**Pneumatic manipulator for cement sacks**

**Who and why**
- Builders' merchants and small mixing plants move 25 kg paper sacks by hand, with back injuries as the result.
- They need an air-powered, hand-guided manipulator that one person can use without training.

**Work**
- Payload: one 25 kg sack, up to 400 mm wide, about 550 mm long.
- Sacks lie anywhere from 1.0 to 2.3 m from the machine's centre.
- Underside of the sack from 150 mm (pallet deck) to 1.2 m, at any of those distances.
- Lifting speed about 0.3 m/s.
- 400 sacks a shift. The operator may keep circling the same way.

**Site**
- Indoors, with cement dust. Shop air at 6 bar; no electricity at the workplace.
- 3.0 m clear height. The roof can carry nothing.
- Concrete floor, which may be drilled.
- Floor space: one 1,200 × 1,000 mm pallet place.
- Moved a few times a year by fork truck, forks up to 60 mm thick. No more than 200 kg.

**Safety and service**
- If the air fails, neither load nor machine may drop.
- A hanging sack can't be released by mistake.
- The supply can be shut, vented and padlocked.
- Any air cylinders have ISO 15552 mounting faces, so that users can replace them locally.

**Business**
- 300 machines a year.
- Works cost no more than €1,900.
- Made by a small steel-welding shop with a few machine tools. There is no budget for moulds, dies or casting patterns.

# The design

**What hangs at the end decides everything**

The sack weighs 25 kg. I allow 29 kg for a clamp with its handles and valves, so 54 kg, or 530 N, hangs at the tip.

The reach must hold at pallet height as well as with the arm level. I therefore size it with the arm at its lowest.

**An elbow and a boom**

The roof rules out an overhead rail. One long jib would sweep a single circle and miss sacks at 1 m. Two horizontal links with an elbow cover the ring between.

- The inner arm is 1,200 mm long. The head frame adds 400 mm and a lifting boom 1,500 mm.
- At its lowest, -46.6°, the boom still reaches 1.0 m from its pivot, so the total is 2.6 m. Near level it is 3.1 m.
- Folded to 165°, the tip comes within about 0.8 m of the centre.

A parallelogram boom would keep the clamp level, but it adds a second bar and more pivots. I hang the clamp from a ball-jointed rod end and let gravity level it. Empty, it tips 3.2° forward.

**Anchors, not ballast**

At full reach the tip load tips the base about its feet's edge, 0.355 m out, with 530 × (2.6 − 0.355) = 1,190 N m. Base and column, about 79 kg, resist with 79 × 9.81 × 0.355 = 275 N m. Ballast would add at least 260 kg and break the 200 kg limit.

Each foot therefore takes an M16 floor anchor. With the links' own weight the tilt is about 2,200 N m. Along the diagonal that pulls one anchor with 2,200 / 0.89 m = 2.5 kN. The 80 mm feet leave room for the forks. Unanchored, even the empty clamp tips the base at full reach (29 × 9.81 × 2.6 = 740 N m), so the arm must stay folded for moves.

Four lashing straps, not in the model yet, must come in the box for that, and go on before the anchors are undone. One binds the head frame's post to the inner arm. Two run from the elbow to the base's corners on that side and stop the slewing. The last ties the column to the truck's mast. Folded, links and clamp tip the base with less than 300 N m, and the machine's weight holds 139 × 9.81 × 0.355 = 480 N m on its feet. On the forks it holds 139 × 9.81 × 0.275 = 375 N m, and only if they are spread right out to the feet.

The column is 130 × 4 mm tube in S355. Tilt stresses it to 2,200 / 48.4 cm³ = 45 MPa, away from the 16 mm hose hole, and leans it 0.27°. Stiffness sets the diameter: a 100 mm tube of the same wall would lean more than twice as far.

**Turning without end under 2,200 N m**

Two 30209 taper bearings on a 45 mm spindle make a compact slew joint. Alone, they would put the whole tilt through the spindle: 2,200 / 8.8 cm³ = 250 MPa before any notch.

So two 52 mm rollers press on the column 293 mm below the bearings, 45° to each side. The pair carries 2,200 / 0.293 = 7.5 kN, or 5.3 kN each. The brace meets the strut within 4 mm of the rollers' level, so this force runs straight into it. Eccentric axles set the rollers.

With the elbow bent, I estimate that up to 800 N m of side tilt still passes through the spindle, about 90 MPa nominal. Its seat runs into the collar on a 1.4 mm radius. Spindle and flange are one turned piece, so no weld lies near the bearings. A rotary union passes the air.

**Elbow and inner arm**

The elbow carries about 1,150 N m on two 32006 bearings. Its C45 pin sees 1,150 / 0.228 m = 5.0 kN at each knuckle, which bends the 30 mm seat to about 130 MPa.

When the elbow is square, that tilt twists the arm. A closed 80 × 60 × 4 tube takes it at 34 MPa even without the brace; an open channel would be far weaker. Rubber buffers stop the fold.

**One cylinder lifts**

With the boom level, load, boom and part of the cylinder ask 890 N m. The cylinder pushes on a 431 mm lever. A 63 mm bore gives 1,870 N × 0.431 = 806 N m and can't lift it. An 80 mm bore gives 3,016 N and 1,300 N m.

The 450 mm stroke swings the boom from -46.6° to +11.3°. At the top the lever shrinks to 397 mm, and the load takes 73 % of the force.

At 0.3 m/s near level the piston moves 90 mm/s and uses about 190 l/min of free air. The pressure lost in the 8 mm hoses and valves has yet to be worked out.

The boom is 40 × 40 × 4 tube. The load bends it to 265 N m / 5.5 cm³ = 48 MPa at the cylinder's lugs.

**Jaws that pass under the sack**

A suction head would need a vacuum source and filters against the dust, and would hold on porous paper. Two jaws need only the air already there.

A 63 mm cylinder pushes a crosshead down, and four links draw the jaws in. The links start 14° off toggle, so the force stays moderate: about 800 N at each lip when open and 500 N when shut. The lips open to 490 mm. To hold a standing sack by friction, the rubber edges need a coefficient of 245 / (2 × 500) = 0.25, still to be tested on dusty paper.

Each kilogram here costs 15 N m at the boom. The jaws are therefore 2 mm sheet with rows of holes, stiffened by two ribs and a small square tube.

The clamp turns 325° on a thrust bearing. Dowels stop it before the hoses wind up.

**When air or attention fails**

Pilot-operated check valves sit in the lift cylinder's rear port and in the clamp's closing port. They hold both if the supply fails, or any hose but the lift cylinder's thin sensing line.

A release valve blocks the jaws' opening line while the lift cylinder has more than 1.4 bar. At its lowest, the empty clamp asks 1.6 bar and a sack about 2.9. The jaws can open only once the clamp has been set down.

A lockable ball valve vents the hoses. Air trapped by the check valves is bled by hand.

**Made from stock, at 300 a year**

The cost aim and the lack of patterns rule out castings. Frames are sawn channel and tube, plates are laser-cut, and most pieces are MIG welded. Lugs are reamed in pairs after welding, since welding pulls them. Most pins are turned from hexagon bar, which leaves a head for the spanner. Cost also decides for plain lever valves over a load-balancing control.

Cylinders, bearings, bushes, rod ends, valves and fittings are bought. The lift cylinder has standard faces, but its 20 mm stop tube and tapped rod make it a special order.

**Hoses, assembly and service**

Supply air goes through the filter-regulator, up inside the column and through the rotary union. Hoses then run along arm and boom, with loops at the joints.

1. Weld, finish the fits, and paint.
2. Bolt the column to the base, shim it plumb and anchor it.
3. Lower the arm on the spindle, set the bearing nut, then the rollers.
4. Screw in the elbow pin from below; pin on boom and cylinder.
5. Build the clamp on a bench, hang it, connect the hoses and set the throttles.

The elbow is greased from underneath.

**Check against the brief**

- **25 kg:** met in static force; worst at the top, 73 %. That is 3 points over what I allow for a moving load. The lever there must grow by 10 %, which brings 73 / 1.1 = 66 %; the damper's drag and the weight of the added valves must still be checked against what is left.
- **0.3 m/s:** to be tested, above all near the top.
- **1.0 to 2.3 m:** met; the tip covers about 0.8 m to at least 2.6 m. At pallet height the open jaws, turned corner-on, clear the base's corners from 0.53 + 0.41 = 0.94 m. A base that filled the pallet place would keep them out to 0.78 + 0.41 = 1.19 m.
- **150 mm to 1.2 m:** met; the shut lips rise to 1.34 m, and the open ones come within 50 mm of the floor.
- **Sack size:** met at 490 mm opening. How well the lips slide under a flat sack is to be tested.
- **Endless turning:** met at the column.
- **3.0 m height:** met; the hose loop reaches about 2.63 m.
- **Floor space and forks:** met, 750 × 750 mm with 80 mm beneath and 550 mm between the feet.
- **200 kg:** estimated at 139 to 156 kg; to be weighed.
- **Air failure, release, lock-off:** missed for the first two if the sensing line breaks; otherwise provided for, and to be tested.
- **No electricity, 6 bar:** met.
- **Cement dust:** slew joint and elbow are sealed. The bushes and rod ends are open, and their wear is to be tested; the lift cylinder draws room air in through its silencer, which needs a filter.
- **One person, untrained:** to be tried with users once the jaw control and handle are changed.
- **ISO 15552 faces:** met, but local replacement is missed: a spare lift cylinder has to be ordered to length, with a tapped rod. The linkage must be redrawn for a stock one and its range worked out.
- **400 sacks a shift:** wear to be tested. The rollers press the unhardened track with about 690 MPa (240 N/mm on radii of 26 and 65 mm), more than the 1.8 × 355 = 640 MPa at which S355 yields under a roller. It may mark, so the sleeve needs a hardened track. Fatigue must be worked out for the boom's lug welds and the elbow pin's lower shoulder, drawn without a radius.
- **€1,900:** not costed; parts and hours must be priced before release. Stock sections, laser blanks and simple valves serve it.

Four weak spots remain. If the sensing line breaks, the boom sinks slowly and the release valve no longer blocks the jaws. A spring-closed valve that opens only with the clamp's weight off the hanger, but lets air return freely so that the jaws can close, must replace line and valve. If a sack tears, the boom rises, slowed only by a throttle. An oil damper, yet to be sized, must check this rise. There is no stop button at the handles; letting go of the lever stops the lift. The jaws press on, so closing them must take both hands, and letting go with either must stop them but not free a sack. It then rides on trapped air, and how long that holds is to be tested. At the top of the lift the grab bar stands at about 1.85 m, too high for comfort; the clamp needs a lower handle.

None of these changes is in the model that follows. I hold back its release for the lift linkage, the hanger valve, the damper, the two-hand jaw control, the hardened track, the silencer's filter, the lashing straps and the lower handle.

design.py (build123d, millimetres) builds the pieces and their assembly, and ends with product, the parts list, where each made piece names the folder of its shop programs. Its other words: bodies: what moves as one, the first standing still; joins: how the copies of a body hold; joints: a tree, each at 0 in the pose drawn; stops: copies that meet at the end of a range; loops: pins that close a linkage; cables: drawn only; order: each copy with the way it comes from, and how far; show: about six seconds of the product at work; stands: false if it is held, hung or bolted down; mounted: what a wall, door or bench holds; carries: the load of its use; yearly: how many are made in a year; spec: the ratings, loads, sizes and flows of such a product; drives: what moves each axis; tools: tool points with their payload. Part 1 of 4:

FILE: design.py
"""Pneumatic sack-handling arm: grid base, column, slewing arm, elbow, lifting boom and a hanging two-jaw clamp."""
import math

from build123d import *


# ---------------------------------------------------------------- axes
ARM_REACH = 1200  # slew axis to elbow
HEAD_REACH = 400  # elbow to the boom's pivot
BOOM_REACH = 1500  # pivot to the hanger pin
PIVOT_Z = 2155
ELBOW_LIMIT = 165  # each way from straight
SLEW_AT, ELBOW_AT, BOOM_AT, CLAMP_AT = -35.5, -134, -13.5, -12.5
CLAMP_HANG = 3.2  # handles and valves tip the hanging clamp forward

# ---------------------------------------------------------------- base
BASE_L, BASE_W = 750, 750  # the open jaws pass its corners to reach a sack at 1.0 m
CHANNEL_H, CHANNEL_W, CHANNEL_T = 80, 40, 5
RUNNER_X = 141  # backs of the two runners under the column
CROSS_Y = 170  # backs of the cross members
FOOT, FOOT_WALL, FOOT_X = 80, 5, 315
FOOT_L = 87
ANCHOR_Y, ANCHOR_HOLE, ANCHOR_ACCESS = 313, 18, 36  # drill, M16 floor anchor and socket go down inside the frame's corner
EARTH_X = 355  # the bolt on the front rail's corner
SEAT_T = 10  # the plate under the column
WEB_GAP = 0.3  # lets the webs under the column slip into the runners
SHEET = 3  # caps, covers and brackets
VENT = 4  # lets the hot air out of a tube that is welded shut
DRAIN = 20  # under the column
BASE_Z = FOOT + CHANNEL_H
SIDE_L = BASE_W - 2 * CHANNEL_W
CROSS_L = BASE_L / 2 - CHANNEL_W - RUNNER_X

# ---------------------------------------------------------------- column
COLUMN_D, COLUMN_TOP = 130, 1825
COLUMN_WALL = 4
FLANGE_D, FLANGE_T = 300, 12
BOLT_CIRCLE, BOLTS, BOLT_HOLE = 250, 8, 13.5
TRACK_Z, TRACK_BORE = 1525, 112  # from here up the column is a thick sleeve, turned true for the rollers
REGISTER_D, SPIGOT_L, COLUMN_FIT = 114, 10, 0.5  # spindle and sleeve each stand on a spigot
SPINDLE_FLANGE_T, WELD_BEVEL, WELD_LAND = 15, 4, 1  # both seams are filled and ground flush
PLATE = 8  # gussets, cheeks and lugs
GUSSET_H, GUSSET_W, GUSSET_TOE, GUSSET_SNIPE = 155, 78, 6, 10
G14, G18, G38 = 13.16, 9.73, 16.66  # pipe threads G1/4, G1/8 and G3/8, ISO 228
PIPE_PITCH, G18_PITCH = 1.337, 0.907
INLET_Z, INLET_HOLE = 990, 16  # the supply hose goes in here, and up the column
BRACKET_Z, BRACKET_W, BRACKET_T, REGULATOR_Y, REGULATOR_NECK = 1100, 56, 5, 140, 30
COLUMN_Z = BASE_Z + FLANGE_T
COLUMN_L = TRACK_Z - COLUMN_Z
TRACK_L = COLUMN_TOP - SPINDLE_FLANGE_T - TRACK_Z
BOLT_PLACES = [(BOLT_CIRCLE / 2 * math.cos(a), BOLT_CIRCLE / 2 * math.sin(a)) for a in (math.tau * (k + 0.5) / BOLTS for k in range(BOLTS))]
SEAT_BOLTS = [(x, y) for x, y in BOLT_PLACES if abs(x) < abs(y)]
RUNNER_BOLTS = [(x, y) for x, y in BOLT_PLACES if abs(x) > abs(y)]

# ---------------------------------------------------------------- bearings, as sold
SLEW_BEARING = dict(bore=45, od=85, width=20.75, cone=19, cup=16, corner=1.5, roller=9.4, angle=14.93, lean=13.06, apex=-129.4, slant=143.8)  # 30209
ELBOW_BEARING = dict(bore=30, od=55, width=17, cone=17, cup=13, corner=1, roller=5.9, angle=16, lean=14.06, apex=-76.8, slant=87.4)  # 32006
SLEW_CLIP = dict(thick=3, groove=88.5, slot=3.15, back=7.2, lug=8.6, eye=3.5)  # DIN 472, 85
ELBOW_CLIP = dict(thick=2, groove=58, slot=2.15, back=5, lug=6.8, eye=2.5)  # DIN 472, 55
THRUST_BEARING = dict(bore=20, od=35, width=10, ball=5.56, balls=13)  # 51104
PIVOT_BUSH = dict(bore=20, od=26, length=20, flange=32)  # ISO 2795
JAW_BUSH = dict(bore=16, od=22, length=16, flange=28)
LINK_BUSH = dict(bore=10, od=16, length=8, flange=22)
LIFT_ROD_END = dict(bore=16, ball=28.6, wide=21, eye=42, eye_wide=15, reach=66, threaded=40)  # ISO 12240-4, M16; male, so that the cylinder shuts shorter
HANGER_ROD_END = dict(bore=16, ball=28.6, wide=21, eye=38, eye_wide=15, reach=64, tapped=28, neck=22, flats=22)  # ISO 12240-4, M16
TAPER_ROLLERS, BUSH_FLANGE, SEAL_W = 19, 3, 8
SEAT_FIT, RUN_FIT = 0.02, 0.05  # off the shaft: under a cone, and in a bush
CUP_FIT = 0.04  # P7, off the bore that takes a cup
BUSH_OVER, SEAL_OVER, PLUG_OVER = 0.04, 0.3, 0.8  # sold so much larger than their seats
LEAD_IN, EDGE_BREAK = 1, 0.4

# ---------------------------------------------------------------- slew joint
SPINDLE_COLLAR, SPINDLE_COLLAR_H = 60, 14.25  # the seal runs on it
SEAT_ROOT = 1.4  # the radius from the seat into the collar, just under the cone's corner
SPINDLE_THREAD, SPINDLE_PITCH, SPINDLE_H, SPINDLE_BORE, COLLAR_ROOT = 45, 1.5, 82, 15, 1.5  # M45 x 1.5 for a KM9 nut
CONNECTOR_THREAD, CONNECTOR_THREAD_L, CONNECTOR_HEX_H, CONNECTOR_SINK_D = 16, 16, 12, 28  # M16 x 1; the hose ends in it, under the rotary union
KEYWAY_W, KEYWAY_R, KEYWAY_L = 7, 19.5, 14  # for the tab of an MB9 washer, DIN 5406
TAB_W, TAB_R, TAB_WASHER_D, TAB_WASHER_T = 6, 20, 69, 1.25
LOCK_NUT_D, LOCK_NUT_FACE, LOCK_NUT_H = 65, 56, 10
HUB_D, HUB_H, HUB_GAP = 110, 89, 3
HUB_SHOULDERS = (32, 45)  # the backs of the cups
COVER_CIRCLE, COVER_SCREWS, COVER_TAP = 98, 4, 12
GASKET_T, GASKET_SET, GASKET_GRIP = 2, 1.7, 0.5  # free, squeezed, and onto the union's flats
UNION_AF, UNION_HEX_H, UNION_H = 22, 6, 36  # the rotary air union
HUB_Z = COLUMN_TOP + HUB_GAP
COVER_Z = HUB_Z + HUB_H + GASKET_SET
UPPER_CONE = HUB_GAP + HUB_SHOULDERS[1] + SLEW_BEARING["width"]  # its back, over the column's top
ROLLER_D, ROLLER_W, ROLLER_BORE, ROLLER_RACE, ROLLER_ANGLE = 52, 25, 20, 27, 45  # NUTR2052
ROLLER_PLATE_T, ROLLER_PLATE_Z, ROLLER_LOBE, ROLLER_PLATE_GAP = 15, 1540, 22, 6
AXLE_SHANK, AXLE_FLATS, AXLE_COLLAR_H, AXLE_END = 18, 30, 6, 4
AXLE_THREAD, AXLE_PITCH, AXLE_THREAD_L = 16, 1.5, 10  # M16 x 1.5
AXLE_OFFSET = 1.5  # the shank is eccentric, so that each roller can be set onto the column
AXLE_KEY, AXLE_KEY_DEPTH, AXLE_KEY_PILOT, AXLE_KEY_ROOM = 10, 8, 10.2, 3  # a hexagon key turns and holds it from above
CIRCLIP_T, CIRCLIP_GROOVE, CIRCLIP_SLOT = 1.2, 19, 1.3  # DIN 471, 20
ROLLER_ORBIT = (COLUMN_D + ROLLER_D) / 2

# ---------------------------------------------------------------- inner arm
ARM_W, ARM_H, ARM_Z = 60, 80, 1875
ARM_WALL, WALL = 4, 3  # of arm and strut, and of the lighter tubes
STRUT, STRUT_X = 40, 96
ARM_TIES = (300, 720)
BRACE, BRACE_SLOPE, KNEE_X = 40, 16, 945
BUFFER_D, BUFFER_H, BUFFER_EDGE, BUFFER_THREAD, BUFFER_STUD = 30, 20, 3, 8, 20  # the head frame's post folds against them
PAD_D, PAD_T, STUD_HOLE = 36, 12, 9
STRUT_Z = ROLLER_PLATE_Z + ROLLER_PLATE_T
STRUT_L = ARM_Z - ARM_H / 2 - STRUT_Z
KNEE_Z = ARM_Z - ARM_H / 2 - BRACE / 2
BRACE_L = (KNEE_X - STRUT_X - STRUT / 2) / math.cos(math.radians(BRACE_SLOPE))

# ---------------------------------------------------------------- elbow and head frame
HOUSING_D, HOUSING_L, HOUSING_Z = 70, 165, 1778
HOUSING_SEAT = 31  # from each end to the back of its cup
JOURNAL_D = 38  # the seals run on it
ELBOW_SEALS = (0, HOUSING_L - SEAL_W)  # both lips point up, so that the upper one lets air and old grease out
ELBOW_PIN_AF, ELBOW_PIN_HEX, ELBOW_PIN_Z = 32, 18, 1685
ELBOW_THREAD, ELBOW_PITCH, ELBOW_THREAD_L = 24, 1.5, 26  # M24 x 1.5
ELBOW_PILOT_D, ELBOW_PILOT = 25, 12  # the pin's seat in the upper knuckle
SET_SCREW, SET_SCREW_L, SET_SCREW_Z = 8, 15, 27  # locks the elbow pin
GREASE_WAY, GREASE_CROSS, NIPPLE_THREAD, NIPPLE_DEPTH = 9, 3, 10, 8  # M10 x 1, DIN 71412
FRAME_W, RAIL_H = 50, 40
RAIL_WALL = 4
UPPER_RAIL_Z, LOWER_RAIL_Z = 1947, 1705  # undersides
KNUCKLE_X, KNUCKLE_CORNER = 35, 3  # where the rails begin
POST_X, POST_Z, POST_TOP = 315, 1693, 2182  # its back, bottom and top
DRAIN_SCREW, DRAIN_SCREW_X, DRAIN_SCREW_Z = 6, 329, 1705  # at the post's foot
TIE_SLOPE, TIE_X = 30, 16
CHEEK_H, CHEEK_CORNER = 54, 8
REAR_PIN_Z, LUG_R, LUG_TOP, LUG_ON_POST = 1690, 18, 50, 20
LOWER_CONE_Z = HOUSING_Z + HOUSING_SEAT - ELBOW_BEARING["width"]
UPPER_CONE_Z = HOUSING_Z + HOUSING_L - HOUSING_SEAT + ELBOW_BEARING["width"]
GREASE_DEPTH = LOWER_CONE_Z - GREASE_CROSS - ELBOW_PIN_Z
RAIL_L = POST_X - KNUCKLE_X
TIE_L = (POST_X - TIE_X) / math.cos(math.radians(TIE_SLOPE))
FOLD = math.radians(180 - ELBOW_LIMIT)
BUFFER_RIM = ARM_W / 2 + PAD_T + BUFFER_H - BUFFER_EDGE
BUFFER_X = round(ARM_REACH - (FRAME_W / 2 + BUFFER_EDGE + BUFFER_RIM * math.cos(FOLD)) / math.sin(FOLD) - BUFFER_D / 2 + BUFFER_EDGE, 1)

# ---------------------------------------------------------------- boom
BOOM = 40
BOOM_WALL = 4
EYE_X, EYE_W, FORK_FLOAT = 30, 43.2, 0.6
ROD_PIN_X, ROD_PIN_DROP, ROD_LUG_W = 1000, 60, 50
HANGER_DROP, TIP_LUG_W, LUG_LAP = 45, 40, 8
GUIDE_OUTLINE = [(-80, 0), (20, 0), (72, 34), (72, 44), (-35, 40)]  # from the boom's top over the hanger pin
GUIDE_HOLES, GUIDE_HOLE = [(-20, 20), (12, 22)], 18
BOOM_END = BOOM_REACH + TIP_LUG_W / 2
TIE_PLACES = (165, 575, 960, 1410)
PIN_D, EYE_PIN_D, PIN_HEAD_H = 20, 16, 8  # the pivot, and the pins of both rod ends and of the rear eye

# ---------------------------------------------------------------- cylinders, with the faces of ISO 15552
LIFT = dict(bore=80, stroke=450, body=598, cap=43, square=94, pitch=72, screw=10, collar=45, nose=18, rod=25, out=35, thread=16, thread_l=30, tapped=True)
GRIP = dict(bore=63, stroke=160, body=281, cap=40.5, square=75, pitch=56.5, screw=8, collar=45, nose=27, rod=20, out=37, thread=16, thread_l=32, rear_port=-90)  # its upper port faces the back
STOP_TUBE, LIFT_BARREL_D, TIE_ROD_D, CYLINDER_TAP, REAR_COLLAR = 20, 87, 9, 16, 4
REAR_EYE_REACH, REAR_EYE_W, REAR_EYE_T, REAR_EYE_R = 36, 49.6, 10, 17  # ISO 15552 MP4 for an 80 bore
ROD_END_ENGAGED = 24
LIFT_EYE = LIFT["out"] - ROD_END_ENGAGED + LIFT_ROD_END["reach"]  # from the front face, drawn in
LIFT_SHUT = REAR_EYE_REACH + LIFT["body"] + LIFT_EYE

# ---------------------------------------------------------------- clamp; z = 0 is the housing's top
SHELL_W, SHELL_FRONT, SHELL_REAR, SHELL_H, SHELL_T = 370, -335, 215, 160, 2
SHELL_CHIN, SHELL_RAKE = 60, 85  # its sides are cut back under the hoop
BRIDGE_L, BRIDGE_APRON, APRON_HOLE, APRON_HOLE_Z = 360, 120, 20, -100  # its front leg covers the piston rod
BRIDGE_W, BRIDGE_H = 100, 35
COLLAR_HOLE, SCREW_HOLE, SHAFT_HOLE = 45.5, 9, 10.5
SHAFT_Y, SHAFT_Z, SHAFT_THREAD, SHAFT_TAP = 90, -55, 10, 22
SLEEVE_D, SLEEVE_BORE, SLEEVE_FLOAT = 28, 21, 0.6
JAW_W, JAW_H = 520, 210
JAW_T = 2  # two ribs stiffen it
JAW_LIP, LIP_CORNER = 70, 15  # rounded, not to tear the sack
FACING_W, FACING_H, FACING_NOSE = 10, 18, 5  # ribbed rubber on the lip's edge grips a standing sack
JAW_Y, JAW_Z = 320, -470  # its lower outer corner, open
JAW_SLOPE, JAW_SLOPE_L, JAW_TOP_W = 30, 108, 375
JAW_HOLE, JAW_PITCH, JAW_ROW, JAW_ROW_PITCH, JAW_COLUMNS = 65, 95, 56, 98, 5
LEVER_T, LEVER_X, LEVER_BOSS = 5, 93, 24
LEVER_FOOT, LEVER_HEEL, LEVER_THROAT, PIN_BOSS = 104, 16, 34, 18
KNEE_BAR, KNEE_BAR_WALL, KNEE_BAR_DROP = 20, 3, 2  # carries the levers' torque to the ribs
RIB_X, RIB_TOP, RIB_FOOT, RIB_SNIPE = 140, 30, 12, 3  # between the outer columns of holes
LEVER_TIE_H = 42
LINK_L, LINK_EYE, LINK_W, LINK_T, LINK_PIN_Z = 210, 14, 16, 5, -105
LINK_THREAD, LINK_PITCH, LINK_STUD_L, LINK_PIN_HOLE = 10, 1.5, 17, 12  # each pin's spigot sits in a reamed hole
LINK_PIN_AF, LINK_COLLAR_H, LINK_JOURNAL_L, LINK_FLOAT = 18, 4, 10, 0.2  # the link floats so much to each side
LINK_CLIP = dict(thick=1, groove=9.6, slot=1.1, end=1.5)  # DIN 471, 10
CROSSHEAD_W, CROSSHEAD_H, CROSSHEAD_Z, CROSSHEAD_PIN_Y = 30, 40, -155, 35  # open, the links slope 14 degrees, well off toggle
BOSS_D, BOSS_SPIGOT, BOSS_TAP = 25, 12, 28
HANDLE_D, HANDLE_WALL, HANDLE_R = 20, 1.5, 65
HOOP_Y, HOOP_BOTTOM, HOOP_TOP = -325, -105, 130
BAR_FRONT, BAR_END = -400, -275
VALVE_PLATE_W, VALVE_PLATE_Y = 205, -250
VALVE_X, VALVE_Z, VALVE_HOLE = 70, 85, 22.5
RELEASE_X, RELEASE_Z, RELEASE_SCREWS, RELEASE_HOLE = 63, 36, [(-13, -5.5), (13, 5.5)], 4.5  # two screws under the clamp's lever
SPACER_L, SWIVEL_CAP_H = 145, 30
SPACER_WALL, THRUST_RECESS, HEAD_SINK, HEAD_SINK_D, STEM_FLOAT = 5, 3, 9, 14, 0.6
STEM_HEAD_H, STEM_PIN, STEM_PIN_L, STEM_PIN_Z = 14, 5, 20, 14  # a spring pin through rod end and stem takes the torque at the stops
STOP_D, STOP_L, STOP_SUNK, STOP_R, STOP_REACH = 8, 40, 18, 27, 31  # a dowel across the stem's head meets one in the cap
DOWEL_FIT = 0.03  # off the hole
TIE_Z = 347
SHELL_INSIDE = SHELL_W - 2 * SHELL_T
VALVE_PLATE_H, VALVE_PLATE_LIP = HOOP_TOP + HANDLE_D / 2 + SHELL_T, VALVE_PLATE_Y - HOOP_Y + SHELL_T  # its lip lies on the hoop
SLEEVE_L = SHELL_INSIDE - 2 * BUSH_FLANGE - SLEEVE_FLOAT
LINK_PIN_Y = CROSSHEAD_PIN_Y + math.sqrt(LINK_L**2 - (LINK_PIN_Z - CROSSHEAD_Z) ** 2)
JAM_NUT_H = 8
BOSS_L = -GRIP["out"] - JAM_NUT_H - CROSSHEAD_Z - CROSSHEAD_H / 2
SWIVEL_CAP_Z = GRIP["body"] + SPACER_L
STEM_Z = SWIVEL_CAP_Z + THRUST_RECESS - THRUST_BEARING["width"]
STEM_GRIP = SWIVEL_CAP_Z + SWIVEL_CAP_H + BUSH_FLANGE + STEM_FLOAT - STEM_Z

# ---------------------------------------------------------------- air fittings and fasteners, as sold
AIR_BAR, HOSE, PILOT_HOSE = 6, 8, 4
RELEASE_BAR = 1.4  # under the 1.6 bar that the empty clamp asks of the lift cylinder at its lowest
RELEASE_L, RELEASE_H, RELEASE_T, RELEASE_PORT, RELEASE_SOCKET = 56, 32, 22, (15, -6), 12
ELBOW_AXIS, ELBOW_REACH, FITTING_H, PILOT_FITTING_H, FITTING_D = 16, 23.5, 21, 16.7, 14
VALVE_W, VALVE_H, VALVE_L, VALVE_NECK, VALVE_THROW = 22, 35, 88, 22, 15
VALVE_PORTS, VALVE_INLET, VALVE_EXHAUSTS = (45, 69), 57, (37, 77)  # behind the panel
REGULATOR, REGULATOR_PORT_Z = 40, -22
COCK_L, COCK_THREAD_L, COCK_AF, COCK_BORE, COCK_BALL, COCK_STEM, COCK_NECK, COCK_H, COCK_VENT = 42, 9, 20, 8, 11.2, 5, 16.7, 27, 3
HOSE_UNION_L, HOSE_GUARD_D, HOSE_GUARD_L = 40, 14, 180
BANJO_H, BANJO_REACH, PILOT_AXIS, PILOT_SPREAD = 36, 27.5, 29, 5.5
HEXAGON = {12: 18, 16: 24}  # across flats
WASHER = {10: (10.5, 18, 1.6), 12: (13, 24, 2.5), 16: (17, 30, 3)}  # M10 to ISO 7092, the others to ISO 7089
WELD_NUT_H = 10  # DIN 929, M12

# Headed pins, turned from hexagon bar: shank, grip, thread and its length, across flats.
PINS = {
    "pivot": dict(d=PIN_D, grip=FRAME_W + 2 * PLATE, thread=16, pitch=2, thread_l=25, flats=25),
    "rear": dict(d=EYE_PIN_D, grip=FRAME_W + 2 * PLATE, thread=12, pitch=1.75, thread_l=19, flats=22),
    "boom": dict(d=EYE_PIN_D, grip=BOOM + 2 * PLATE, thread=12, pitch=1.75, thread_l=19, flats=22),
    "stem": dict(d=THRUST_BEARING["bore"], grip=STEM_GRIP, thread=16, pitch=2, thread_l=36, flats=30),
}
HANGER_L = STEM_Z + STEM_GRIP + WASHER[16][2] + JAM_NUT_H + HANGER_ROD_END["reach"]  # hanger pin to housing

UP = (Align.CENTER, Align.CENTER, Align.MIN)
DOWN = (Align.CENTER, Align.CENTER, Align.MAX)


def sin(degrees):
    return math.sin(math.radians(degrees))


def cos(degrees):
    return math.cos(math.radians(degrees))


# ================================================================ sections
def half_section(profile):
    """A turned outline, given as (diameter, z)."""
    with BuildSketch(Plane.XZ) as section:
        Polygon(*[(d / 2, z) for d, z in profile], align=None)
    return section.sketch


def hexagon(flats, plane=Plane.XY):
    with BuildSketch(plane) as section:
        RegularPolygon(flats / 2, 6, major_radius=False)
    return section.sketch


def box_section(w, h, wall, x=0):
    """Cold-formed hollow section across X; its corners are twice the wall."""
    with BuildSketch(Plane.YZ.offset(x)) as section:
        RectangleRounded(w, h, 2 * wall)
        RectangleRounded(w - 2 * wall, h - 2 * wall, wall, mode=Mode.SUBTRACT)
    return section.sketch


def channel_section(x=0):
    """The base's channel across X, its back on z = 0."""
    with BuildSketch(Plane.YZ.offset(x)) as section:
        Rectangle(CHANNEL_H, CHANNEL_W, align=(Align.CENTER, Align.MIN))
        with Locations((0, CHANNEL_T)):
            Rectangle(CHANNEL_H - 2 * CHANNEL_T, CHANNEL_W, align=(Align.CENTER, Align.MIN), mode=Mode.SUBTRACT)
    return section.sketch


def folded_section(plane, corners, thickness):
    """Sheet folded to an inside radius of one thickness; the corners are its outside, anticlockwise."""
    with BuildSketch(plane) as section:
        with BuildLine():
            FilletPolyline(*corners, radius=2 * thickness)
            offset(amount=thickness, side=Side.LEFT)
        make_face()
    return section.sketch


def saw_cut(x, bevel):
    """The plane of a slanted cut through a bar along X."""
    return Plane(origin=(x, 0, 0), x_dir=(0, 1, 0), z_dir=(cos(bevel), 0, -sin(bevel)))


def cope_end(diameter, width):
    """How far short of a round piece's axis the sides of a tube that is coped to it end."""
    return math.floor(math.sqrt(diameter**2 - width**2) / 2)


# ================================================================ base
EARTH_HOLE = (EARTH_X, (CHANNEL_W + CHANNEL_T) / 2)  # along the rail, and from its back
RUNNER_HOLES = [(y, RUNNER_X - x) for x, y in RUNNER_BOLTS if x > 0]


def channel(length, holes=()):
    """A length of channel about its middle, with bolt holes in the flange at +y."""
    with BuildPart() as bar:
        extrude(channel_section(-length / 2), amount=length)
        for x, z in holes:
            with Locations(Location((x, CHANNEL_H / 2, z), (-90, 0, 0))):
                Cylinder(BOLT_HOLE / 2, CHANNEL_T, align=DOWN, mode=Mode.SUBTRACT)
    return bar.part


def make_end_rail():
    return channel(BASE_L, [EARTH_HOLE])


def make_side_rail():
    return channel(SIDE_L)


def make_runner():
    return channel(SIDE_L, RUNNER_HOLES)


def make_cross_member():
    return channel(CROSS_L)


ANCHOR_AT = BASE_W / 2 - SHEET - ANCHOR_Y  # along the foot


def make_foot():
    with BuildPart() as foot:
        extrude(box_section(FOOT, FOOT, FOOT_WALL), amount=FOOT_L)
        with Locations((ANCHOR_AT, 0, FOOT / 2)):
            CounterBoreHole(ANCHOR_HOLE / 2, ANCHOR_ACCESS / 2, FOOT_WALL)
    return foot.part


def tube_cap(size, wall):
    with BuildPart() as cap:
        with BuildSketch():
            RectangleRounded(size, size, 2 * wall)
        extrude(amount=SHEET)
    return cap.part


def make_foot_cap():
    return tube_cap(FOOT, FOOT_WALL)


def make_column_seat():
    with BuildPart() as seat:
        with BuildSketch():
            Rectangle(2 * (RUNNER_X - CHANNEL_W), 2 * CROSS_Y)
            Circle(DRAIN / 2, mode=Mode.SUBTRACT)
            with Locations(*SEAT_BOLTS):
                Circle(BOLT_HOLE / 2, mode=Mode.SUBTRACT)
        extrude(amount=SEAT_T)
    return seat.part


def make_seat_web():
    """Carries a cross member on between the runners."""
    with BuildPart() as web:
        with BuildSketch():
            Rectangle(2 * (RUNNER_X - CHANNEL_T), CHANNEL_H - 2 * (CHANNEL_T + WEB_GAP))
            Rectangle(2 * (RUNNER_X - CHANNEL_W - WEB_GAP), CHANNEL_H)
        extrude(amount=CHANNEL_T)
    return web.part


# ================================================================ column
def make_foot_flange():
    with BuildPart() as flange:
        with BuildSketch():
            Circle(FLANGE_D / 2)
            Circle(DRAIN / 2, mode=Mode.SUBTRACT)
            with Locations(*BOLT_PLACES):
                Circle(BOLT_HOLE / 2, mode=Mode.SUBTRACT)
        extrude(amount=FLANGE_T)
    return flange.part


def make_column():
    with BuildPart() as column:
        with BuildSketch():
            Circle(COLUMN_D / 2)
            Circle(COLUMN_D / 2 - COLUMN_WALL, mode=Mode.SUBTRACT)
        extrude(amount=COLUMN_L)
        with Locations(Location((0, 0, INLET_Z - COLUMN_Z), (-90, 0, 0))):
            Cylinder(INLET_HOLE / 2, COLUMN_D, align=UP, mode=Mode.SUBTRACT)
    return column.part


def make_gusset():
    with BuildPart() as gusset:
        with BuildSketch():
            Polygon((GUSSET_SNIPE, 0), (GUSSET_W, 0), (GUSSET_W, GUSSET_TOE), (GUSSET_TOE, GUSSET_H), (0, GUSSET_H), (0, GUSSET_SNIPE), align=None)
        extrude(amount=PLATE)
    return gusset.part


def spigot(d, shoulder, bevel):
    """From the spigot's end to the column's outside, with the bevel for the weld, as (diameter, z)."""
    return [(d - 2 * LEAD_IN, shoulder - SPIGOT_L), (d, shoulder - SPIGOT_L + LEAD_IN), (d, shoulder), (COLUMN_D - 2 * bevel, shoulder), (COLUMN_D, shoulder + bevel)]


TRACK_FOOT = spigot(COLUMN_D - 2 * COLUMN_WALL - COLUMN_FIT, 0, COLUMN_WALL - WELD_LAND)
TRACK_HEAD = [(COLUMN_D, TRACK_L - WELD_BEVEL), (COLUMN_D - 2 * WELD_BEVEL, TRACK_L)]
TRACK_REGISTER = [(REGISTER_D + 1, TRACK_L), (REGISTER_D, TRACK_L - 0.5), (REGISTER_D, TRACK_L - SPIGOT_L - 2), (TRACK_BORE, TRACK_L - SPIGOT_L - 2)]


def make_track_sleeve():
    with BuildPart() as sleeve:
        revolve(half_section([(TRACK_BORE, -SPIGOT_L), *TRACK_FOOT, *TRACK_HEAD, *TRACK_REGISTER]), Axis.Z)
    return sleeve.part


def make_regulator_bracket():
    with BuildPart() as bracket:
        with BuildSketch():
            Rectangle(BRACKET_W, REGULATOR_Y, align=(Align.CENTER, Align.MIN))
            with Locations((0, REGULATOR_Y)):
                Circle(BRACKET_W / 2)
                Circle(REGULATOR_NECK / 2 + 0.25, mode=Mode.SUBTRACT)
            Circle(COLUMN_D / 2, mode=Mode.SUBTRACT)
        extrude(amount=BRACKET_T)
    return bracket.part


def thread_relief(pitch):
    return math.ceil(1.5 * pitch)


def threaded_end(d, pitch, shoulder, end):
    """Relief, thread and chamfer from a shoulder to the end of a pin, as (diameter, z)."""
    root, relief = round(d - 1.5 * pitch, 1), thread_relief(pitch)
    return [(root, shoulder), (root, shoulder + relief), (d, shoulder + relief), (d, end - (d - root) / 2), (root, end)]


def stepped_to(d, z, lead=LEAD_IN):
    """A diameter that ends at z with a lead-in."""
    return [(d, z - lead), (d - 2 * lead, z)]


SPINDLE_SEAT = SLEW_BEARING["bore"] - SEAT_FIT
SPINDLE_SEAT_END = math.floor(UPPER_CONE - thread_relief(SPINDLE_PITCH))  # the relief ends inside the cone, so that the tab washer sits on the thread
SPINDLE_FOOT = spigot(REGISTER_D - RUN_FIT, -SPINDLE_FLANGE_T, WELD_BEVEL)
SPINDLE_PROFILE = [
    (COLUMN_D, 0), (SPINDLE_COLLAR + 2 * COLLAR_ROOT, 0), (SPINDLE_COLLAR, COLLAR_ROOT), (SPINDLE_COLLAR, SPINDLE_COLLAR_H - 3), (SPINDLE_COLLAR - 2, SPINDLE_COLLAR_H),
    (SPINDLE_SEAT, SPINDLE_COLLAR_H), *stepped_to(SPINDLE_SEAT, SPINDLE_SEAT_END),
    *threaded_end(SPINDLE_THREAD, SPINDLE_PITCH, SPINDLE_SEAT_END, SPINDLE_H),
]
CONNECTOR_DEPTH = CONNECTOR_HEX_H + CONNECTOR_THREAD_L + 3


def make_spindle():
    """One piece with the flange that closes the column, so that no weld lies near the bearings."""
    with BuildPart() as spindle:
        revolve(half_section([(SPINDLE_BORE, -SPINDLE_FLANGE_T - SPIGOT_L), *SPINDLE_FOOT, *SPINDLE_PROFILE, (SPINDLE_BORE, SPINDLE_H)]), Axis.Z)
        shoulder = spindle.edges().filter_by(GeomType.CIRCLE).filter_by_position(Axis.Z, SPINDLE_COLLAR_H - 0.1, SPINDLE_COLLAR_H + 0.1)
        fillet(shoulder.sort_by(SortBy.RADIUS)[0], SEAT_ROOT)
        with Locations((0, 0, SPINDLE_H)):
            CounterBoreHole(CONNECTOR_THREAD / 2, CONNECTOR_SINK_D / 2, CONNECTOR_HEX_H, CONNECTOR_DEPTH)
        with BuildSketch(Plane.YZ.offset(KEYWAY_R)):
            with Locations((0, SPINDLE_H)):
                SlotCenterToCenter(2 * KEYWAY_L, KEYWAY_W, rotation=90)
        extrude(amount=KEYWAY_W, mode=Mode.SUBTRACT)
    return spindle.part


# ================================================================ inner arm
def clip_grooves(shoulders, clip):
    """Where the two grooves begin; each cup pushes its circlip toward the middle."""
    return shoulders[0] + clip["thick"] - clip["slot"], shoulders[1] - clip["thick"]


def bearing_housing(outside, length, cup, shoulders, clip):
    """A thick tube, bored right through, in which two circlips are the shoulders."""
    with BuildPart() as housing:
        Cylinder(outside / 2, length, align=UP)
        Hole((cup - CUP_FIT) / 2)
        chamfer(housing.edges().filter_by(GeomType.CIRCLE).group_by(SortBy.RADIUS)[0], LEAD_IN)
        with Locations(*[(0, 0, z) for z in clip_grooves(shoulders, clip)]):
            Cylinder(clip["groove"] / 2, clip["slot"], align=UP, mode=Mode.SUBTRACT)
    return housing.part


COVER_PLACES = [(COVER_CIRCLE / 2 * cos(a), COVER_CIRCLE / 2 * sin(a)) for a in (360 * (k + 0.5) / COVER_SCREWS for k in range(COVER_SCREWS))]
HOUSING_SHOULDERS = (HOUSING_SEAT, HOUSING_L - HOUSING_SEAT)


def make_hub():
    with BuildPart() as hub:
        add(bearing_housing(HUB_D, HUB_H, SLEW_BEARING["od"], HUB_SHOULDERS, SLEW_CLIP))
        with Locations(*[(x, y, HUB_H) for x, y in COVER_PLACES]):
            Hole(5 / 2, COVER_TAP)
    return hub.part


def hub_lid(flats, thickness):
    with BuildPart() as lid:
        with BuildSketch():
            Circle(HUB_D / 2)
            RegularPolygon(flats / 2, 6, major_radius=False, mode=Mode.SUBTRACT)
            with Locations(*COVER_PLACES):
                Circle(5.5 / 2, mode=Mode.SUBTRACT)
        extrude(amount=thickness)
    return lid.part


def make_hub_cover():
    """Its hexagon turns the rotary union with the arm."""
    return hub_lid(UNION_AF + 0.4, SHEET)


def make_hub_gasket():
    """Keeps cement dust from the bearings, at the rim and round the union."""
    return hub_lid(UNION_AF - 2 * GASKET_GRIP, GASKET_T)


def make_elbow_housing():
    return bearing_housing(HOUSING_D, HOUSING_L, ELBOW_BEARING["od"], HOUSING_SHOULDERS, ELBOW_CLIP)


ARM_ENDS = (cope_end(HUB_D, ARM_W), ARM_REACH - cope_end(HOUSING_D, ARM_W))
VENT_X = 250


def make_arm_tube():
    with BuildPart() as arm:
        extrude(box_section(ARM_W, ARM_H, ARM_WALL, ARM_ENDS[0]), amount=ARM_ENDS[1] - ARM_ENDS[0])
        Cylinder(HUB_D / 2, ARM_H, mode=Mode.SUBTRACT)
        with Locations((ARM_REACH, 0, 0)):
            Cylinder(HOUSING_D / 2, ARM_H, mode=Mode.SUBTRACT)
        with Locations((VENT_X, 0, 0)):
            Cylinder(VENT / 2, ARM_H, align=DOWN, mode=Mode.SUBTRACT)
        with Locations(Location((BUFFER_X, 0, 0), (90, 0, 0))):
            Hole(STUD_HOLE / 2)
    return arm.part


def frame_tube(w, h, wall, length, start=0, end=0):
    """A vented length of tube along X, its ends sawn at these bevels."""
    with BuildPart() as tube:
        extrude(box_section(w, h, wall, -h), amount=length + 2 * h)
        split(bisect_by=saw_cut(0, start), keep=Keep.TOP)
        split(bisect_by=saw_cut(length, end), keep=Keep.BOTTOM)
        with Locations((length / 2, 0, 0)):
            Cylinder(VENT / 2, h, align=DOWN, mode=Mode.SUBTRACT)
    return tube.part


STRUT_TUBE = dict(w=STRUT, h=STRUT, wall=ARM_WALL, length=STRUT_L)
BRACE_TUBE = dict(w=BRACE, h=BRACE, wall=WALL, length=BRACE_L, start=BRACE_SLOPE, end=BRACE_SLOPE / 2)
KNEE_TUBE = dict(w=BRACE, h=BRACE, wall=WALL, length=ARM_REACH - KNEE_X - cope_end(HOUSING_D, BRACE), start=-BRACE_SLOPE / 2)


def make_strut():
    return frame_tube(**STRUT_TUBE)


def make_brace():
    return frame_tube(**BRACE_TUBE)


def make_knee():
    with BuildPart() as knee:
        add(frame_tube(**KNEE_TUBE))
        with Locations((ARM_REACH - KNEE_X, 0, 0)):
            Cylinder(HOUSING_D / 2, BRACE, mode=Mode.SUBTRACT)
    return knee.part


def make_buffer_pad():
    with BuildPart() as pad:
        Cylinder(PAD_D / 2, PAD_T, align=UP)
        Hole(BUFFER_THREAD / 2)
    return pad.part


ROLLER_PLACES = [(ROLLER_ORBIT * cos(ROLLER_ANGLE), side * ROLLER_ORBIT * sin(ROLLER_ANGLE)) for side in (-1, 1)]
SHANK_PLACES = [(x + AXLE_OFFSET * sin(ROLLER_ANGLE), y - math.copysign(AXLE_OFFSET * cos(ROLLER_ANGLE), y)) for x, y in ROLLER_PLACES]  # at mid setting


def make_roller_plate():
    x, y = ROLLER_PLACES[1]
    back, land = STRUT_X + STRUT / 2 + 6, STRUT / 2 + 8
    with BuildPart() as plate:
        with BuildSketch() as outline:
            Polygon((x - ROLLER_LOBE, -y - ROLLER_LOBE), (x + ROLLER_LOBE, -y - ROLLER_LOBE), (back, -land), (back, land), (x + ROLLER_LOBE, y + ROLLER_LOBE), (x - ROLLER_LOBE, y + ROLLER_LOBE), align=None)
            fillet(outline.vertices(), ROLLER_LOBE)
            Circle(COLUMN_D / 2 + ROLLER_PLATE_GAP, mode=Mode.SUBTRACT)
            with Locations(*SHANK_PLACES):
                Circle(AXLE_SHANK / 2, mode=Mode.SUBTRACT)
        extrude(amount=ROLLER_PLATE_T)
    return plate.part


AXLE_GROOVE_Z = AXLE_COLLAR_H + ROLLER_W
AXLE_H = AXLE_GROOVE_Z + AXLE_END + 1
AXLE_SEAT = [(ROLLER_BORE - SEAT_FIT, AXLE_COLLAR_H), *stepped_to(ROLLER_BORE - SEAT_FIT, AXLE_H)]
AXLE_SHANK_L = ROLLER_PLATE_T - thread_relief(AXLE_PITCH) - 2  # ends inside the plate, so that the nut clamps
AXLE_FOOT = ROLLER_PLATE_T + AXLE_THREAD_L
AXLE_STUD = [(AXLE_SHANK - RUN_FIT, 0), (AXLE_SHANK - RUN_FIT, AXLE_SHANK_L), *threaded_end(AXLE_THREAD, AXLE_PITCH, AXLE_SHANK_L, AXLE_FOOT)]  # downward


def make_roller_axle():
    with BuildPart() as axle:
        extrude(hexagon(AXLE_FLATS), amount=AXLE_COLLAR_H)
        revolve(half_section([(0, AXLE_COLLAR_H), *AXLE_SEAT, (0, AXLE_H)]), Axis.Z)
        revolve(Pos(AXLE_OFFSET, 0, 0) * half_section([(d, -z) for d, z in [(0, 0), *AXLE_STUD, (0, AXLE_FOOT)]]), Axis((AXLE_OFFSET, 0, 0), (0, 0, 1)))
        with BuildSketch(Plane.XY.offset(AXLE_GROOVE_Z)):
            Circle(ROLLER_BORE / 2)
            Circle(CIRCLIP_GROOVE / 2, mode=Mode.SUBTRACT)
        extrude(amount=CIRCLIP_SLOT, mode=Mode.SUBTRACT)
        with Locations((0, 0, AXLE_H)):
            Hole(AXLE_KEY_PILOT / 2, AXLE_KEY_DEPTH + AXLE_KEY_ROOM)
        extrude(hexagon(AXLE_KEY, Plane.XY.offset(AXLE_H)), amount=-AXLE_KEY_DEPTH, mode=Mode.SUBTRACT)
    return axle.part


# ================================================================ elbow and head frame
ELBOW_SEAT_END = UPPER_RAIL_Z - 1 - ELBOW_PIN_Z  # ends inside the collar, so that the pin clamps the cones
ELBOW_PILOT_END = UPPER_RAIL_Z + ELBOW_PILOT - ELBOW_PIN_Z
ELBOW_PIN_L = ELBOW_PILOT_END + ELBOW_THREAD_L
ELBOW_SHOULDER = LOWER_CONE_Z - ELBOW_PIN_Z
ELBOW_PIN_PROFILE = [
    (JOURNAL_D - SEAT_FIT, 0), *stepped_to(JOURNAL_D - SEAT_FIT, ELBOW_SHOULDER),
    (ELBOW_BEARING["bore"] - SEAT_FIT, ELBOW_SHOULDER), *stepped_to(ELBOW_BEARING["bore"] - SEAT_FIT, ELBOW_SEAT_END),
    (ELBOW_PILOT_D - RUN_FIT, ELBOW_SEAT_END), (ELBOW_PILOT_D - RUN_FIT, ELBOW_PILOT_END - 0.5), (ELBOW_THREAD, ELBOW_PILOT_END),
    *threaded_end(ELBOW_THREAD, ELBOW_PITCH, ELBOW_PILOT_END, ELBOW_PIN_L),
]


def make_elbow_pin():
    with BuildPart() as pin:
        revolve(half_section([(0, 0), *ELBOW_PIN_PROFILE, (0, ELBOW_PIN_L)]), Axis.Z)
        with BuildSketch():
            Circle(JOURNAL_D)
            RegularPolygon(ELBOW_PIN_AF / 2, 6, major_radius=False, mode=Mode.SUBTRACT)
        extrude(amount=ELBOW_PIN_HEX, mode=Mode.SUBTRACT)
        Cylinder(NIPPLE_THREAD / 2, NIPPLE_DEPTH, align=UP, mode=Mode.SUBTRACT)
        Cylinder(GREASE_WAY / 2, GREASE_DEPTH + 1, align=UP, mode=Mode.SUBTRACT)
        with Locations(Location((0, 0, GREASE_DEPTH - 1), (-90, 0, 0))):
            Cylinder(GREASE_CROSS / 2, JOURNAL_D, align=UP, mode=Mode.SUBTRACT)
    return pin.part


# Plain rings: outside, bore, length.
RINGS = {
    "slew spacer": (55, SLEW_BEARING["bore"] + 0.5, UPPER_CONE - SPINDLE_COLLAR_H - 2 * SLEW_BEARING["cone"]),  # faced to the bearings' end play at fitting
    "elbow spacer": (35, ELBOW_BEARING["bore"] + 1, HOUSING_L - 2 * HOUSING_SEAT),  # faced to the bearings' end play at fitting
    "elbow collar": (JOURNAL_D - SEAT_FIT, ELBOW_BEARING["bore"] + 0.1, UPPER_RAIL_Z - UPPER_CONE_Z),
    "ball spacer": (20, EYE_PIN_D + 0.2, (BOOM - HANGER_ROD_END["wide"] - FORK_FLOAT) / 2),
}


def ring(outside, bore, length):
    with BuildPart() as part:
        Cylinder(outside / 2, length, align=UP)
        Hole(bore / 2)
        chamfer(part.edges().filter_by(GeomType.CIRCLE), EDGE_BREAK)
    return part.part


def make_slew_spacer():
    return ring(*RINGS["slew spacer"])


def make_elbow_spacer():
    return ring(*RINGS["elbow spacer"])


def make_elbow_collar():
    return ring(*RINGS["elbow collar"])


def make_upper_knuckle():
    with BuildPart() as knuckle:
        with BuildSketch() as outline:
            with Locations((KNUCKLE_X, 0)):
                Rectangle(KNUCKLE_X + FRAME_W / 2, FRAME_W, align=(Align.MAX, Align.CENTER))
            fillet(outline.vertices().group_by(Axis.X)[0], KNUCKLE_CORNER)
        extrude(amount=RAIL_H)
        Hole(ELBOW_THREAD / 2)
        Cylinder(ELBOW_PILOT_D / 2, ELBOW_PILOT + 2, align=UP, mode=Mode.SUBTRACT)
        chamfer(knuckle.edges().filter_by(GeomType.CIRCLE).group_by(Axis.Z)[0].sort_by(SortBy.RADIUS)[-1], 0.5)
        with Locations(Location((0, 0, SET_SCREW_Z), (90, 0, 0))):
            Cylinder(SET_SCREW / 2, FRAME_W, align=UP, mode=Mode.SUBTRACT)
    return knuckle.part


def eye_block(width, reach, thickness, bore):
    """A round-nosed block that is welded to the end of a tube."""
    with BuildPart() as block:
        with BuildSketch():
            Circle(width / 2)
            Rectangle(reach, width, align=(Align.MIN, Align.CENTER))
        extrude(amount=thickness)
        Hole(bore / 2)
        chamfer(block.edges().filter_by(GeomType.CIRCLE).filter_by(lambda edge: edge.radius < width / 2 - 1), 0.5)
    return block.part


def make_lower_knuckle():
    return eye_block(FRAME_W, KNUCKLE_X, RAIL_H, JOURNAL_D)


HEAD_RAIL_TUBE = dict(w=FRAME_W, h=RAIL_H, wall=RAIL_WALL, length=RAIL_L)
POST_TUBE = dict(w=FRAME_W, h=FRAME_W, wall=WALL, length=POST_TOP - POST_Z)
TIE_TUBE = dict(w=FRAME_W, h=RAIL_H, wall=RAIL_WALL, length=TIE_L, start=TIE_SLOPE - 90, end=TIE_SLOPE)


def make_head_rail():
    return frame_tube(**HEAD_RAIL_TUBE)


DRAIN_SCREW_AT = (DRAIN_SCREW_Z - POST_Z, FRAME_W / 2, POST_X + FRAME_W / 2 - DRAIN_SCREW_X)  # on the post as it lies


def make_post():
    with BuildPart() as post:
        add(frame_tube(**POST_TUBE))
        with Locations(Location(DRAIN_SCREW_AT, (-90, 0, 0))):
            Hole(DRAIN_SCREW / 2, WALL)
    return post.part


def make_tie():
    return frame_tube(**TIE_TUBE)


def make_post_cap():
    return tube_cap(FRAME_W, WALL)


def make_cheek():
    back = HEAD_REACH - POST_X - 2 * WALL
    with BuildPart() as cheek:
        with BuildSketch():
            with Locations(((CHEEK_H / 2 - back) / 2, 0)):
                RectangleRounded(back + CHEEK_H / 2, CHEEK_H, CHEEK_CORNER)
            Circle(PIN_D / 2, mode=Mode.SUBTRACT)
        extrude(amount=PLATE)
    return cheek.part


def tangent_point(corner, radius, side):
    """Where a line from the corner touches a circle about the origin."""
    angle = math.atan2(corner[1], corner[0]) + side * math.acos(radius / math.hypot(*corner))
    return radius * math.cos(angle), radius * math.sin(angle)


def make_cylinder_lug():
    face = POST_X + FRAME_W - HEAD_REACH
    top, heel = (face, LUG_TOP), (face - LUG_ON_POST, POST_Z + WALL - REAR_PIN_Z)
    with BuildPart() as lug:
        with BuildSketch():
            Polygon(top, (heel[0], LUG_TOP), heel, tangent_point(heel, LUG_R, 1), tangent_point(top, LUG_R, -1), align=None)
            Circle(LUG_R)
            Circle(EYE_PIN_D / 2, mode=Mode.SUBTRACT)
        extrude(amount=PLATE)
    return lug.part


# ================================================================ boom
BOOM_TUBE = dict(w=BOOM, h=BOOM, wall=BOOM_WALL, length=BOOM_END - EYE_X)


def make_boom():
    return frame_tube(**BOOM_TUBE)


def make_boom_eye():
    return eye_block(BOOM, EYE_X, EYE_W, PIVOT_BUSH["od"])


def make_boom_cap():
    return tube_cap(BOOM, BOOM_WALL)


def boom_lug(width, drop):
    with BuildPart() as lug:
        with BuildSketch():
            Circle(width / 2)
            Rectangle(width, drop + LUG_LAP, align=(Align.CENTER, Align.MIN))
            Circle(EYE_PIN_D / 2, mode=Mode.SUBTRACT)
        extrude(amount=PLATE)
    return lug.part


def make_rod_lug():
    return boom_lug(ROD_LUG_W, ROD_PIN_DROP)


def make_tip_lug():
    return boom_lug(TIP_LUG_W, HANGER_DROP)


def make_hose_guide():
    with BuildPart() as guide:
        with BuildSketch() as outline:
            Polygon(*GUIDE_OUTLINE, align=None)
            fillet(outline.vertices().sort_by(Axis.Y)[2:], 4)
            with Locations(*GUIDE_HOLES):
                Circle(GUIDE_HOLE / 2, mode=Mode.SUBTRACT)
        extrude(amount=SHEET)
    return guide.part


def pin_profile(d, grip, thread, pitch, thread_l, flats):
    """From under the head. The nut seats on the shoulder, so the fork isn't squeezed."""
    return [(d - RUN_FIT, 0), (d - RUN_FIT, grip - 0.5), (d - RUN_FIT - 1, grip), *threaded_end(thread, pitch, grip, grip + thread_l)]


def headed_pin(sizes, head=PIN_HEAD_H):
    profile, flats = pin_profile(**sizes), sizes["flats"]
    with BuildPart() as pin:
        extrude(hexagon(flats), amount=-head)
        revolve(half_section([(0, -head), (flats - 1, -head), (flats + 7, 2 - head), (flats + 7, 0), (0, 0)]), Axis.Z, mode=Mode.INTERSECT)
        revolve(half_section([(0, 0), *profile, (0, profile[-1][1])]), Axis.Z)
    return pin.part


def make_pivot_pin():
    return headed_pin(PINS["pivot"])


def make_rear_pin():
    return headed_pin(PINS["rear"])


def make_boom_pin():
    return headed_pin(PINS["boom"])


def make_ball_spacer():
    return ring(*RINGS["ball spacer"])


# ================================================================ clamp
STEM_PIN_AT = STEM_GRIP + WASHER[16][2] + JAM_NUT_H + STEM_PIN_Z


def make_swivel_stem():
    with BuildPart() as stem:
        add(headed_pin(PINS["stem"], STEM_HEAD_H))
        for d, z in ((STOP_D - DOWEL_FIT, -STEM_HEAD_H / 2), (STEM_PIN, STEM_PIN_AT)):
            with Locations(Location((0, 0, z), (90, 0, 0))):
                Hole(d / 2)
    return stem.part


def make_swivel_cap():
    with BuildPart() as cap:
        with BuildSketch():
            RectangleRounded(GRIP["square"], GRIP["square"], KNUCKLE_CORNER)
        extrude(amount=SWIVEL_CAP_H)
        Hole(PIVOT_BUSH["od"] / 2)
        chamfer(cap.edges().filter_by(GeomType.CIRCLE).group_by(Axis.Z)[-1].sort_by(SortBy.RADIUS)[-1], 0.5)
        Cylinder(THRUST_BEARING["od"] / 2 + 0.5, THRUST_RECESS, align=UP, mode=Mode.SUBTRACT)
        with Locations((0, STOP_R, 0)):
            Cylinder((STOP_D - DOWEL_FIT) / 2, STOP_SUNK, align=UP, mode=Mode.SUBTRACT)
        with Locations((0, 0, SWIVEL_CAP_H)):
            with GridLocations(GRIP["pitch"], GRIP["pitch"], 2, 2):
                CounterBoreHole(SCREW_HOLE / 2, HEAD_SINK_D / 2, HEAD_SINK)
    return cap.part


SPACER_CORNER = 7.5


def make_swivel_spacer():
    inside = GRIP["square"] - 2 * SPACER_WALL  # its corners locate on the four screws
    with BuildPart() as spacer:
        with BuildSketch():
            RectangleRounded(GRIP["square"], GRIP["square"], SPACER_CORNER)
            RectangleRounded(inside, inside, SPACER_CORNER - SPACER_WALL, mode=Mode.SUBTRACT)
        extrude(amount=SPACER_L)
    return spacer.part


def saddle(width, front, rear, legs, thickness):
    """A folded U with its back on z = 0 and its legs down, bored for the face of the clamp's cylinder."""
    with BuildPart() as part:
        extrude(folded_section(Plane.XZ.offset(-rear), [(width / 2, -legs[0]), (width / 2, 0), (-width / 2, 0), (-width / 2, -legs[1])], thickness), amount=rear - front, dir=(0, -1, 0))
        Hole(COLLAR_HOLE / 2)
        with GridLocations(GRIP["pitch"], GRIP["pitch"], 2, 2):
            Hole(SCREW_HOLE / 2)
    return part.part


def make_clamp_housing():
    with BuildPart() as housing:
        add(saddle(SHELL_W, SHELL_FRONT, SHELL_REAR, (SHELL_H, SHELL_H), SHELL_T))
        with BuildSketch(Plane.YZ):
            Polygon((SHELL_FRONT, -SHELL_CHIN), (SHELL_FRONT, -SHELL_H), (SHELL_FRONT + SHELL_RAKE, -SHELL_H), align=None)
            with Locations((-SHAFT_Y, SHAFT_Z), (SHAFT_Y, SHAFT_Z)):
                Circle(SHAFT_HOLE / 2)
        extrude(amount=SHELL_W / 2, both=True, mode=Mode.SUBTRACT)
    return housing.part

def make_bridge():
    with BuildPart() as bridge:
        add(saddle(BRIDGE_W, -BRIDGE_L / 2, BRIDGE_L / 2, (BRIDGE_H, BRIDGE_APRON), SHEET))
        with Locations(Location((0, 0, APRON_HOLE_Z), (0, 90, 0))):
            Hole(APRON_HOLE / 2)
    return bridge.part


RELEASE_HOLES = [(RELEASE_X + x, RELEASE_Z + z) for x, z in RELEASE_SCREWS]


def make_valve_plate():
    with BuildPart() as plate:
        extrude(folded_section(Plane.YZ, [(0, 0), (VALVE_PLATE_H, 0), (VALVE_PLATE_H, VALVE_PLATE_LIP)], SHELL_T), amount=VALVE_PLATE_W / 2, both=True)
        with Locations((-VALVE_X, VALVE_Z), (VALVE_X, VALVE_Z)):
            Cylinder(VALVE_HOLE / 2, SHELL_T, align=UP, mode=Mode.SUBTRACT)
        with Locations(*RELEASE_HOLES):
            Cylinder(RELEASE_HOLE / 2, SHELL_T, align=UP, mode=Mode.SUBTRACT)
    return plate.part


HOOP = dict(span=SHELL_W + HANDLE_D, rise=HOOP_TOP - HOOP_BOTTOM)
GRAB_BAR = dict(span=SHELL_INSIDE - HANDLE_D, rise=BAR_END - BAR_FRONT)


def handle(span, rise):
    with BuildPart() as tube:
        with BuildLine():
            FilletPolyline((-span / 2, 0), (-span / 2, rise), (span / 2, rise), (span / 2, 0), radius=HANDLE_R)
        with BuildSketch(Plane(origin=(-span / 2, 0, 0), z_dir=(0, 1, 0))):
            Circle(HANDLE_D / 2)
            Circle(HANDLE_D / 2 - HANDLE_WALL, mode=Mode.SUBTRACT)
        sweep()
    return tube.part


def make_hoop():
    return handle(**HOOP)


def make_grab_bar():
    return handle(**GRAB_BAR)


JAW_KNEE = 2 * JAW_T * math.tan(math.radians(JAW_SLOPE / 2))  # from the knee's corner to the end of its bend


def make_jaw():
    """Its face lies on z = 0, the lip at y = 0, the sloping panel beyond y = JAW_H."""
    slope = Plane(origin=(0, JAW_H, 0), x_dir=(1, 0, 0), z_dir=(0, -sin(JAW_SLOPE), cos(JAW_SLOPE)))
    corners = [(0, JAW_LIP), (0, 0), (JAW_H, 0), (JAW_H + JAW_SLOPE_L * cos(JAW_SLOPE), JAW_SLOPE_L * sin(JAW_SLOPE))]
    with BuildPart() as jaw:
        extrude(folded_section(Plane.YZ, corners, JAW_T), amount=JAW_W / 2, both=True)
        with BuildSketch(slope):
            Polygon((JAW_W / 2, JAW_KNEE), (JAW_W / 2, JAW_SLOPE_L), (JAW_TOP_W / 2, JAW_SLOPE_L), align=None)
            mirror(about=Plane.YZ)
            with Locations((0, JAW_SLOPE_L / 2)):
                with GridLocations(JAW_PITCH, 1, JAW_COLUMNS - 1, 1):
                    Circle(JAW_HOLE / 2)
        extrude(amount=2 * JAW_T, both=True, mode=Mode.SUBTRACT)
        with Locations((0, JAW_ROW + JAW_ROW_PITCH / 2)):
            with GridLocations(JAW_PITCH, JAW_ROW_PITCH, JAW_COLUMNS, 2):
                Cylinder(JAW_HOLE / 2, JAW_T, align=UP, mode=Mode.SUBTRACT)
        fillet(jaw.edges().filter_by(Axis.Y).group_by(Axis.Z)[-1], LIP_CORNER)
    return jaw.part


# Seen along the jaw's shaft, from it: the link's pin, the inner corner of the jaw's top edge, and the knee bar's upper corner at the jaw.
LEVER_PIN = (LINK_PIN_Y - SHAFT_Y, LINK_PIN_Z - SHAFT_Z)
JAW_EDGE = (JAW_Y - JAW_SLOPE_L * sin(JAW_SLOPE) - JAW_T * cos(JAW_SLOPE) - SHAFT_Y, JAW_Z + JAW_H + JAW_SLOPE_L * cos(JAW_SLOPE) - JAW_T * sin(JAW_SLOPE) - SHAFT_Z)
BAR_CORNER = (JAW_Y - JAW_T - SHAFT_Y, JAW_Z + JAW_H - KNEE_BAR_DROP - SHAFT_Z)
RIB_L = JAW_H - KNEE_BAR_DROP - JAW_T


def make_jaw_lever():
    (x, y), (pin_x, pin_y), (bar_x, bar_y) = JAW_EDGE, LEVER_PIN, BAR_CORNER
    toe = (x + LEVER_FOOT * sin(JAW_SLOPE), y - LEVER_FOOT * cos(JAW_SLOPE))
    notch = [(bar_x - KNEE_BAR, bar_y - KNEE_BAR), (bar_x - KNEE_BAR, bar_y), (toe[0], bar_y)]
    heel = (bar_x - KNEE_BAR - LEVER_HEEL, bar_y - KNEE_BAR)
    throat, shoulder = (pin_x - LEVER_THROAT, pin_y - LEVER_THROAT), (x, pin_y + PIN_BOSS)
    with BuildPart() as lever:
        with BuildSketch() as outline:
            Polygon((LEVER_BOSS * cos(240), LEVER_BOSS * sin(240)), throat, heel, *notch, toe, (x, y), shoulder, (LEVER_BOSS * cos(70), LEVER_BOSS * sin(70)), align=None)
            for corner, radius in ((throat, 60), (shoulder, 20), (heel, 6)):
                fillet(outline.vertices().sort_by_distance((*corner, 0))[0], radius)
            Circle(LEVER_BOSS)
            Circle(SLEEVE_D / 2 + 0.15, mode=Mode.SUBTRACT)
        extrude(amount=LEVER_T)
        with Locations(LEVER_PIN):
            Hole(LINK_PIN_HOLE / 2)
    return lever.part


KNEE_BAR_TUBE = dict(w=KNEE_BAR, h=KNEE_BAR, wall=KNEE_BAR_WALL, length=2 * RIB_X)


def make_knee_bar():
    return frame_tube(**KNEE_BAR_TUBE)


def make_jaw_rib():
    """Its back lies on x = 0 and its foot on the lip; its head closes the knee bar."""
    corners = [(RIB_FOOT, 0), (RIB_TOP, RIB_L - 2 * KNEE_BAR), (RIB_TOP, RIB_L)]
    with BuildPart() as rib:
        with BuildSketch() as outline:
            Polygon((RIB_SNIPE, 0), *corners, (0, RIB_L), (0, RIB_SNIPE), align=None)
            fillet(outline.vertices().sort_by_distance((*corners[-1], 0))[0], RIB_TOP - KNEE_BAR)
        extrude(amount=LEVER_T)
    return rib.part


def make_lever_tie():
    with BuildPart() as tie:
        Box(2 * LEVER_X, LEVER_TIE_H, SHELL_T, align=(Align.CENTER, Align.MIN, Align.MIN))
    return tie.part


SLEEVE_SEAT = JAW_BUSH["length"] - BUSH_FLANGE + 1


def make_jaw_sleeve():
    with BuildPart() as sleeve:
        Cylinder(SLEEVE_D / 2, SLEEVE_L, align=UP)
        Hole(SLEEVE_BORE / 2)
        with Locations((0, 0, SLEEVE_SEAT / 2), (0, 0, SLEEVE_L - SLEEVE_SEAT / 2)):
            Cylinder(JAW_BUSH["od"] / 2, SLEEVE_SEAT, mode=Mode.SUBTRACT)
        rims = sleeve.edges().filter_by(GeomType.CIRCLE).group_by(Axis.Z)
        chamfer(rims[0] + rims[-1], EDGE_BREAK)
    return sleeve.part


def make_jaw_shaft():
    with BuildPart() as shaft:
        Cylinder((JAW_BUSH["bore"] - RUN_FIT) / 2, SHELL_INSIDE, align=UP)
        chamfer(shaft.edges().filter_by(GeomType.CIRCLE), EDGE_BREAK)
        with Locations((0, 0, SHAFT_TAP / 2), (0, 0, SHELL_INSIDE - SHAFT_TAP / 2)):
            Cylinder(SHAFT_THREAD / 2, SHAFT_TAP, mode=Mode.SUBTRACT)
    return shaft.part
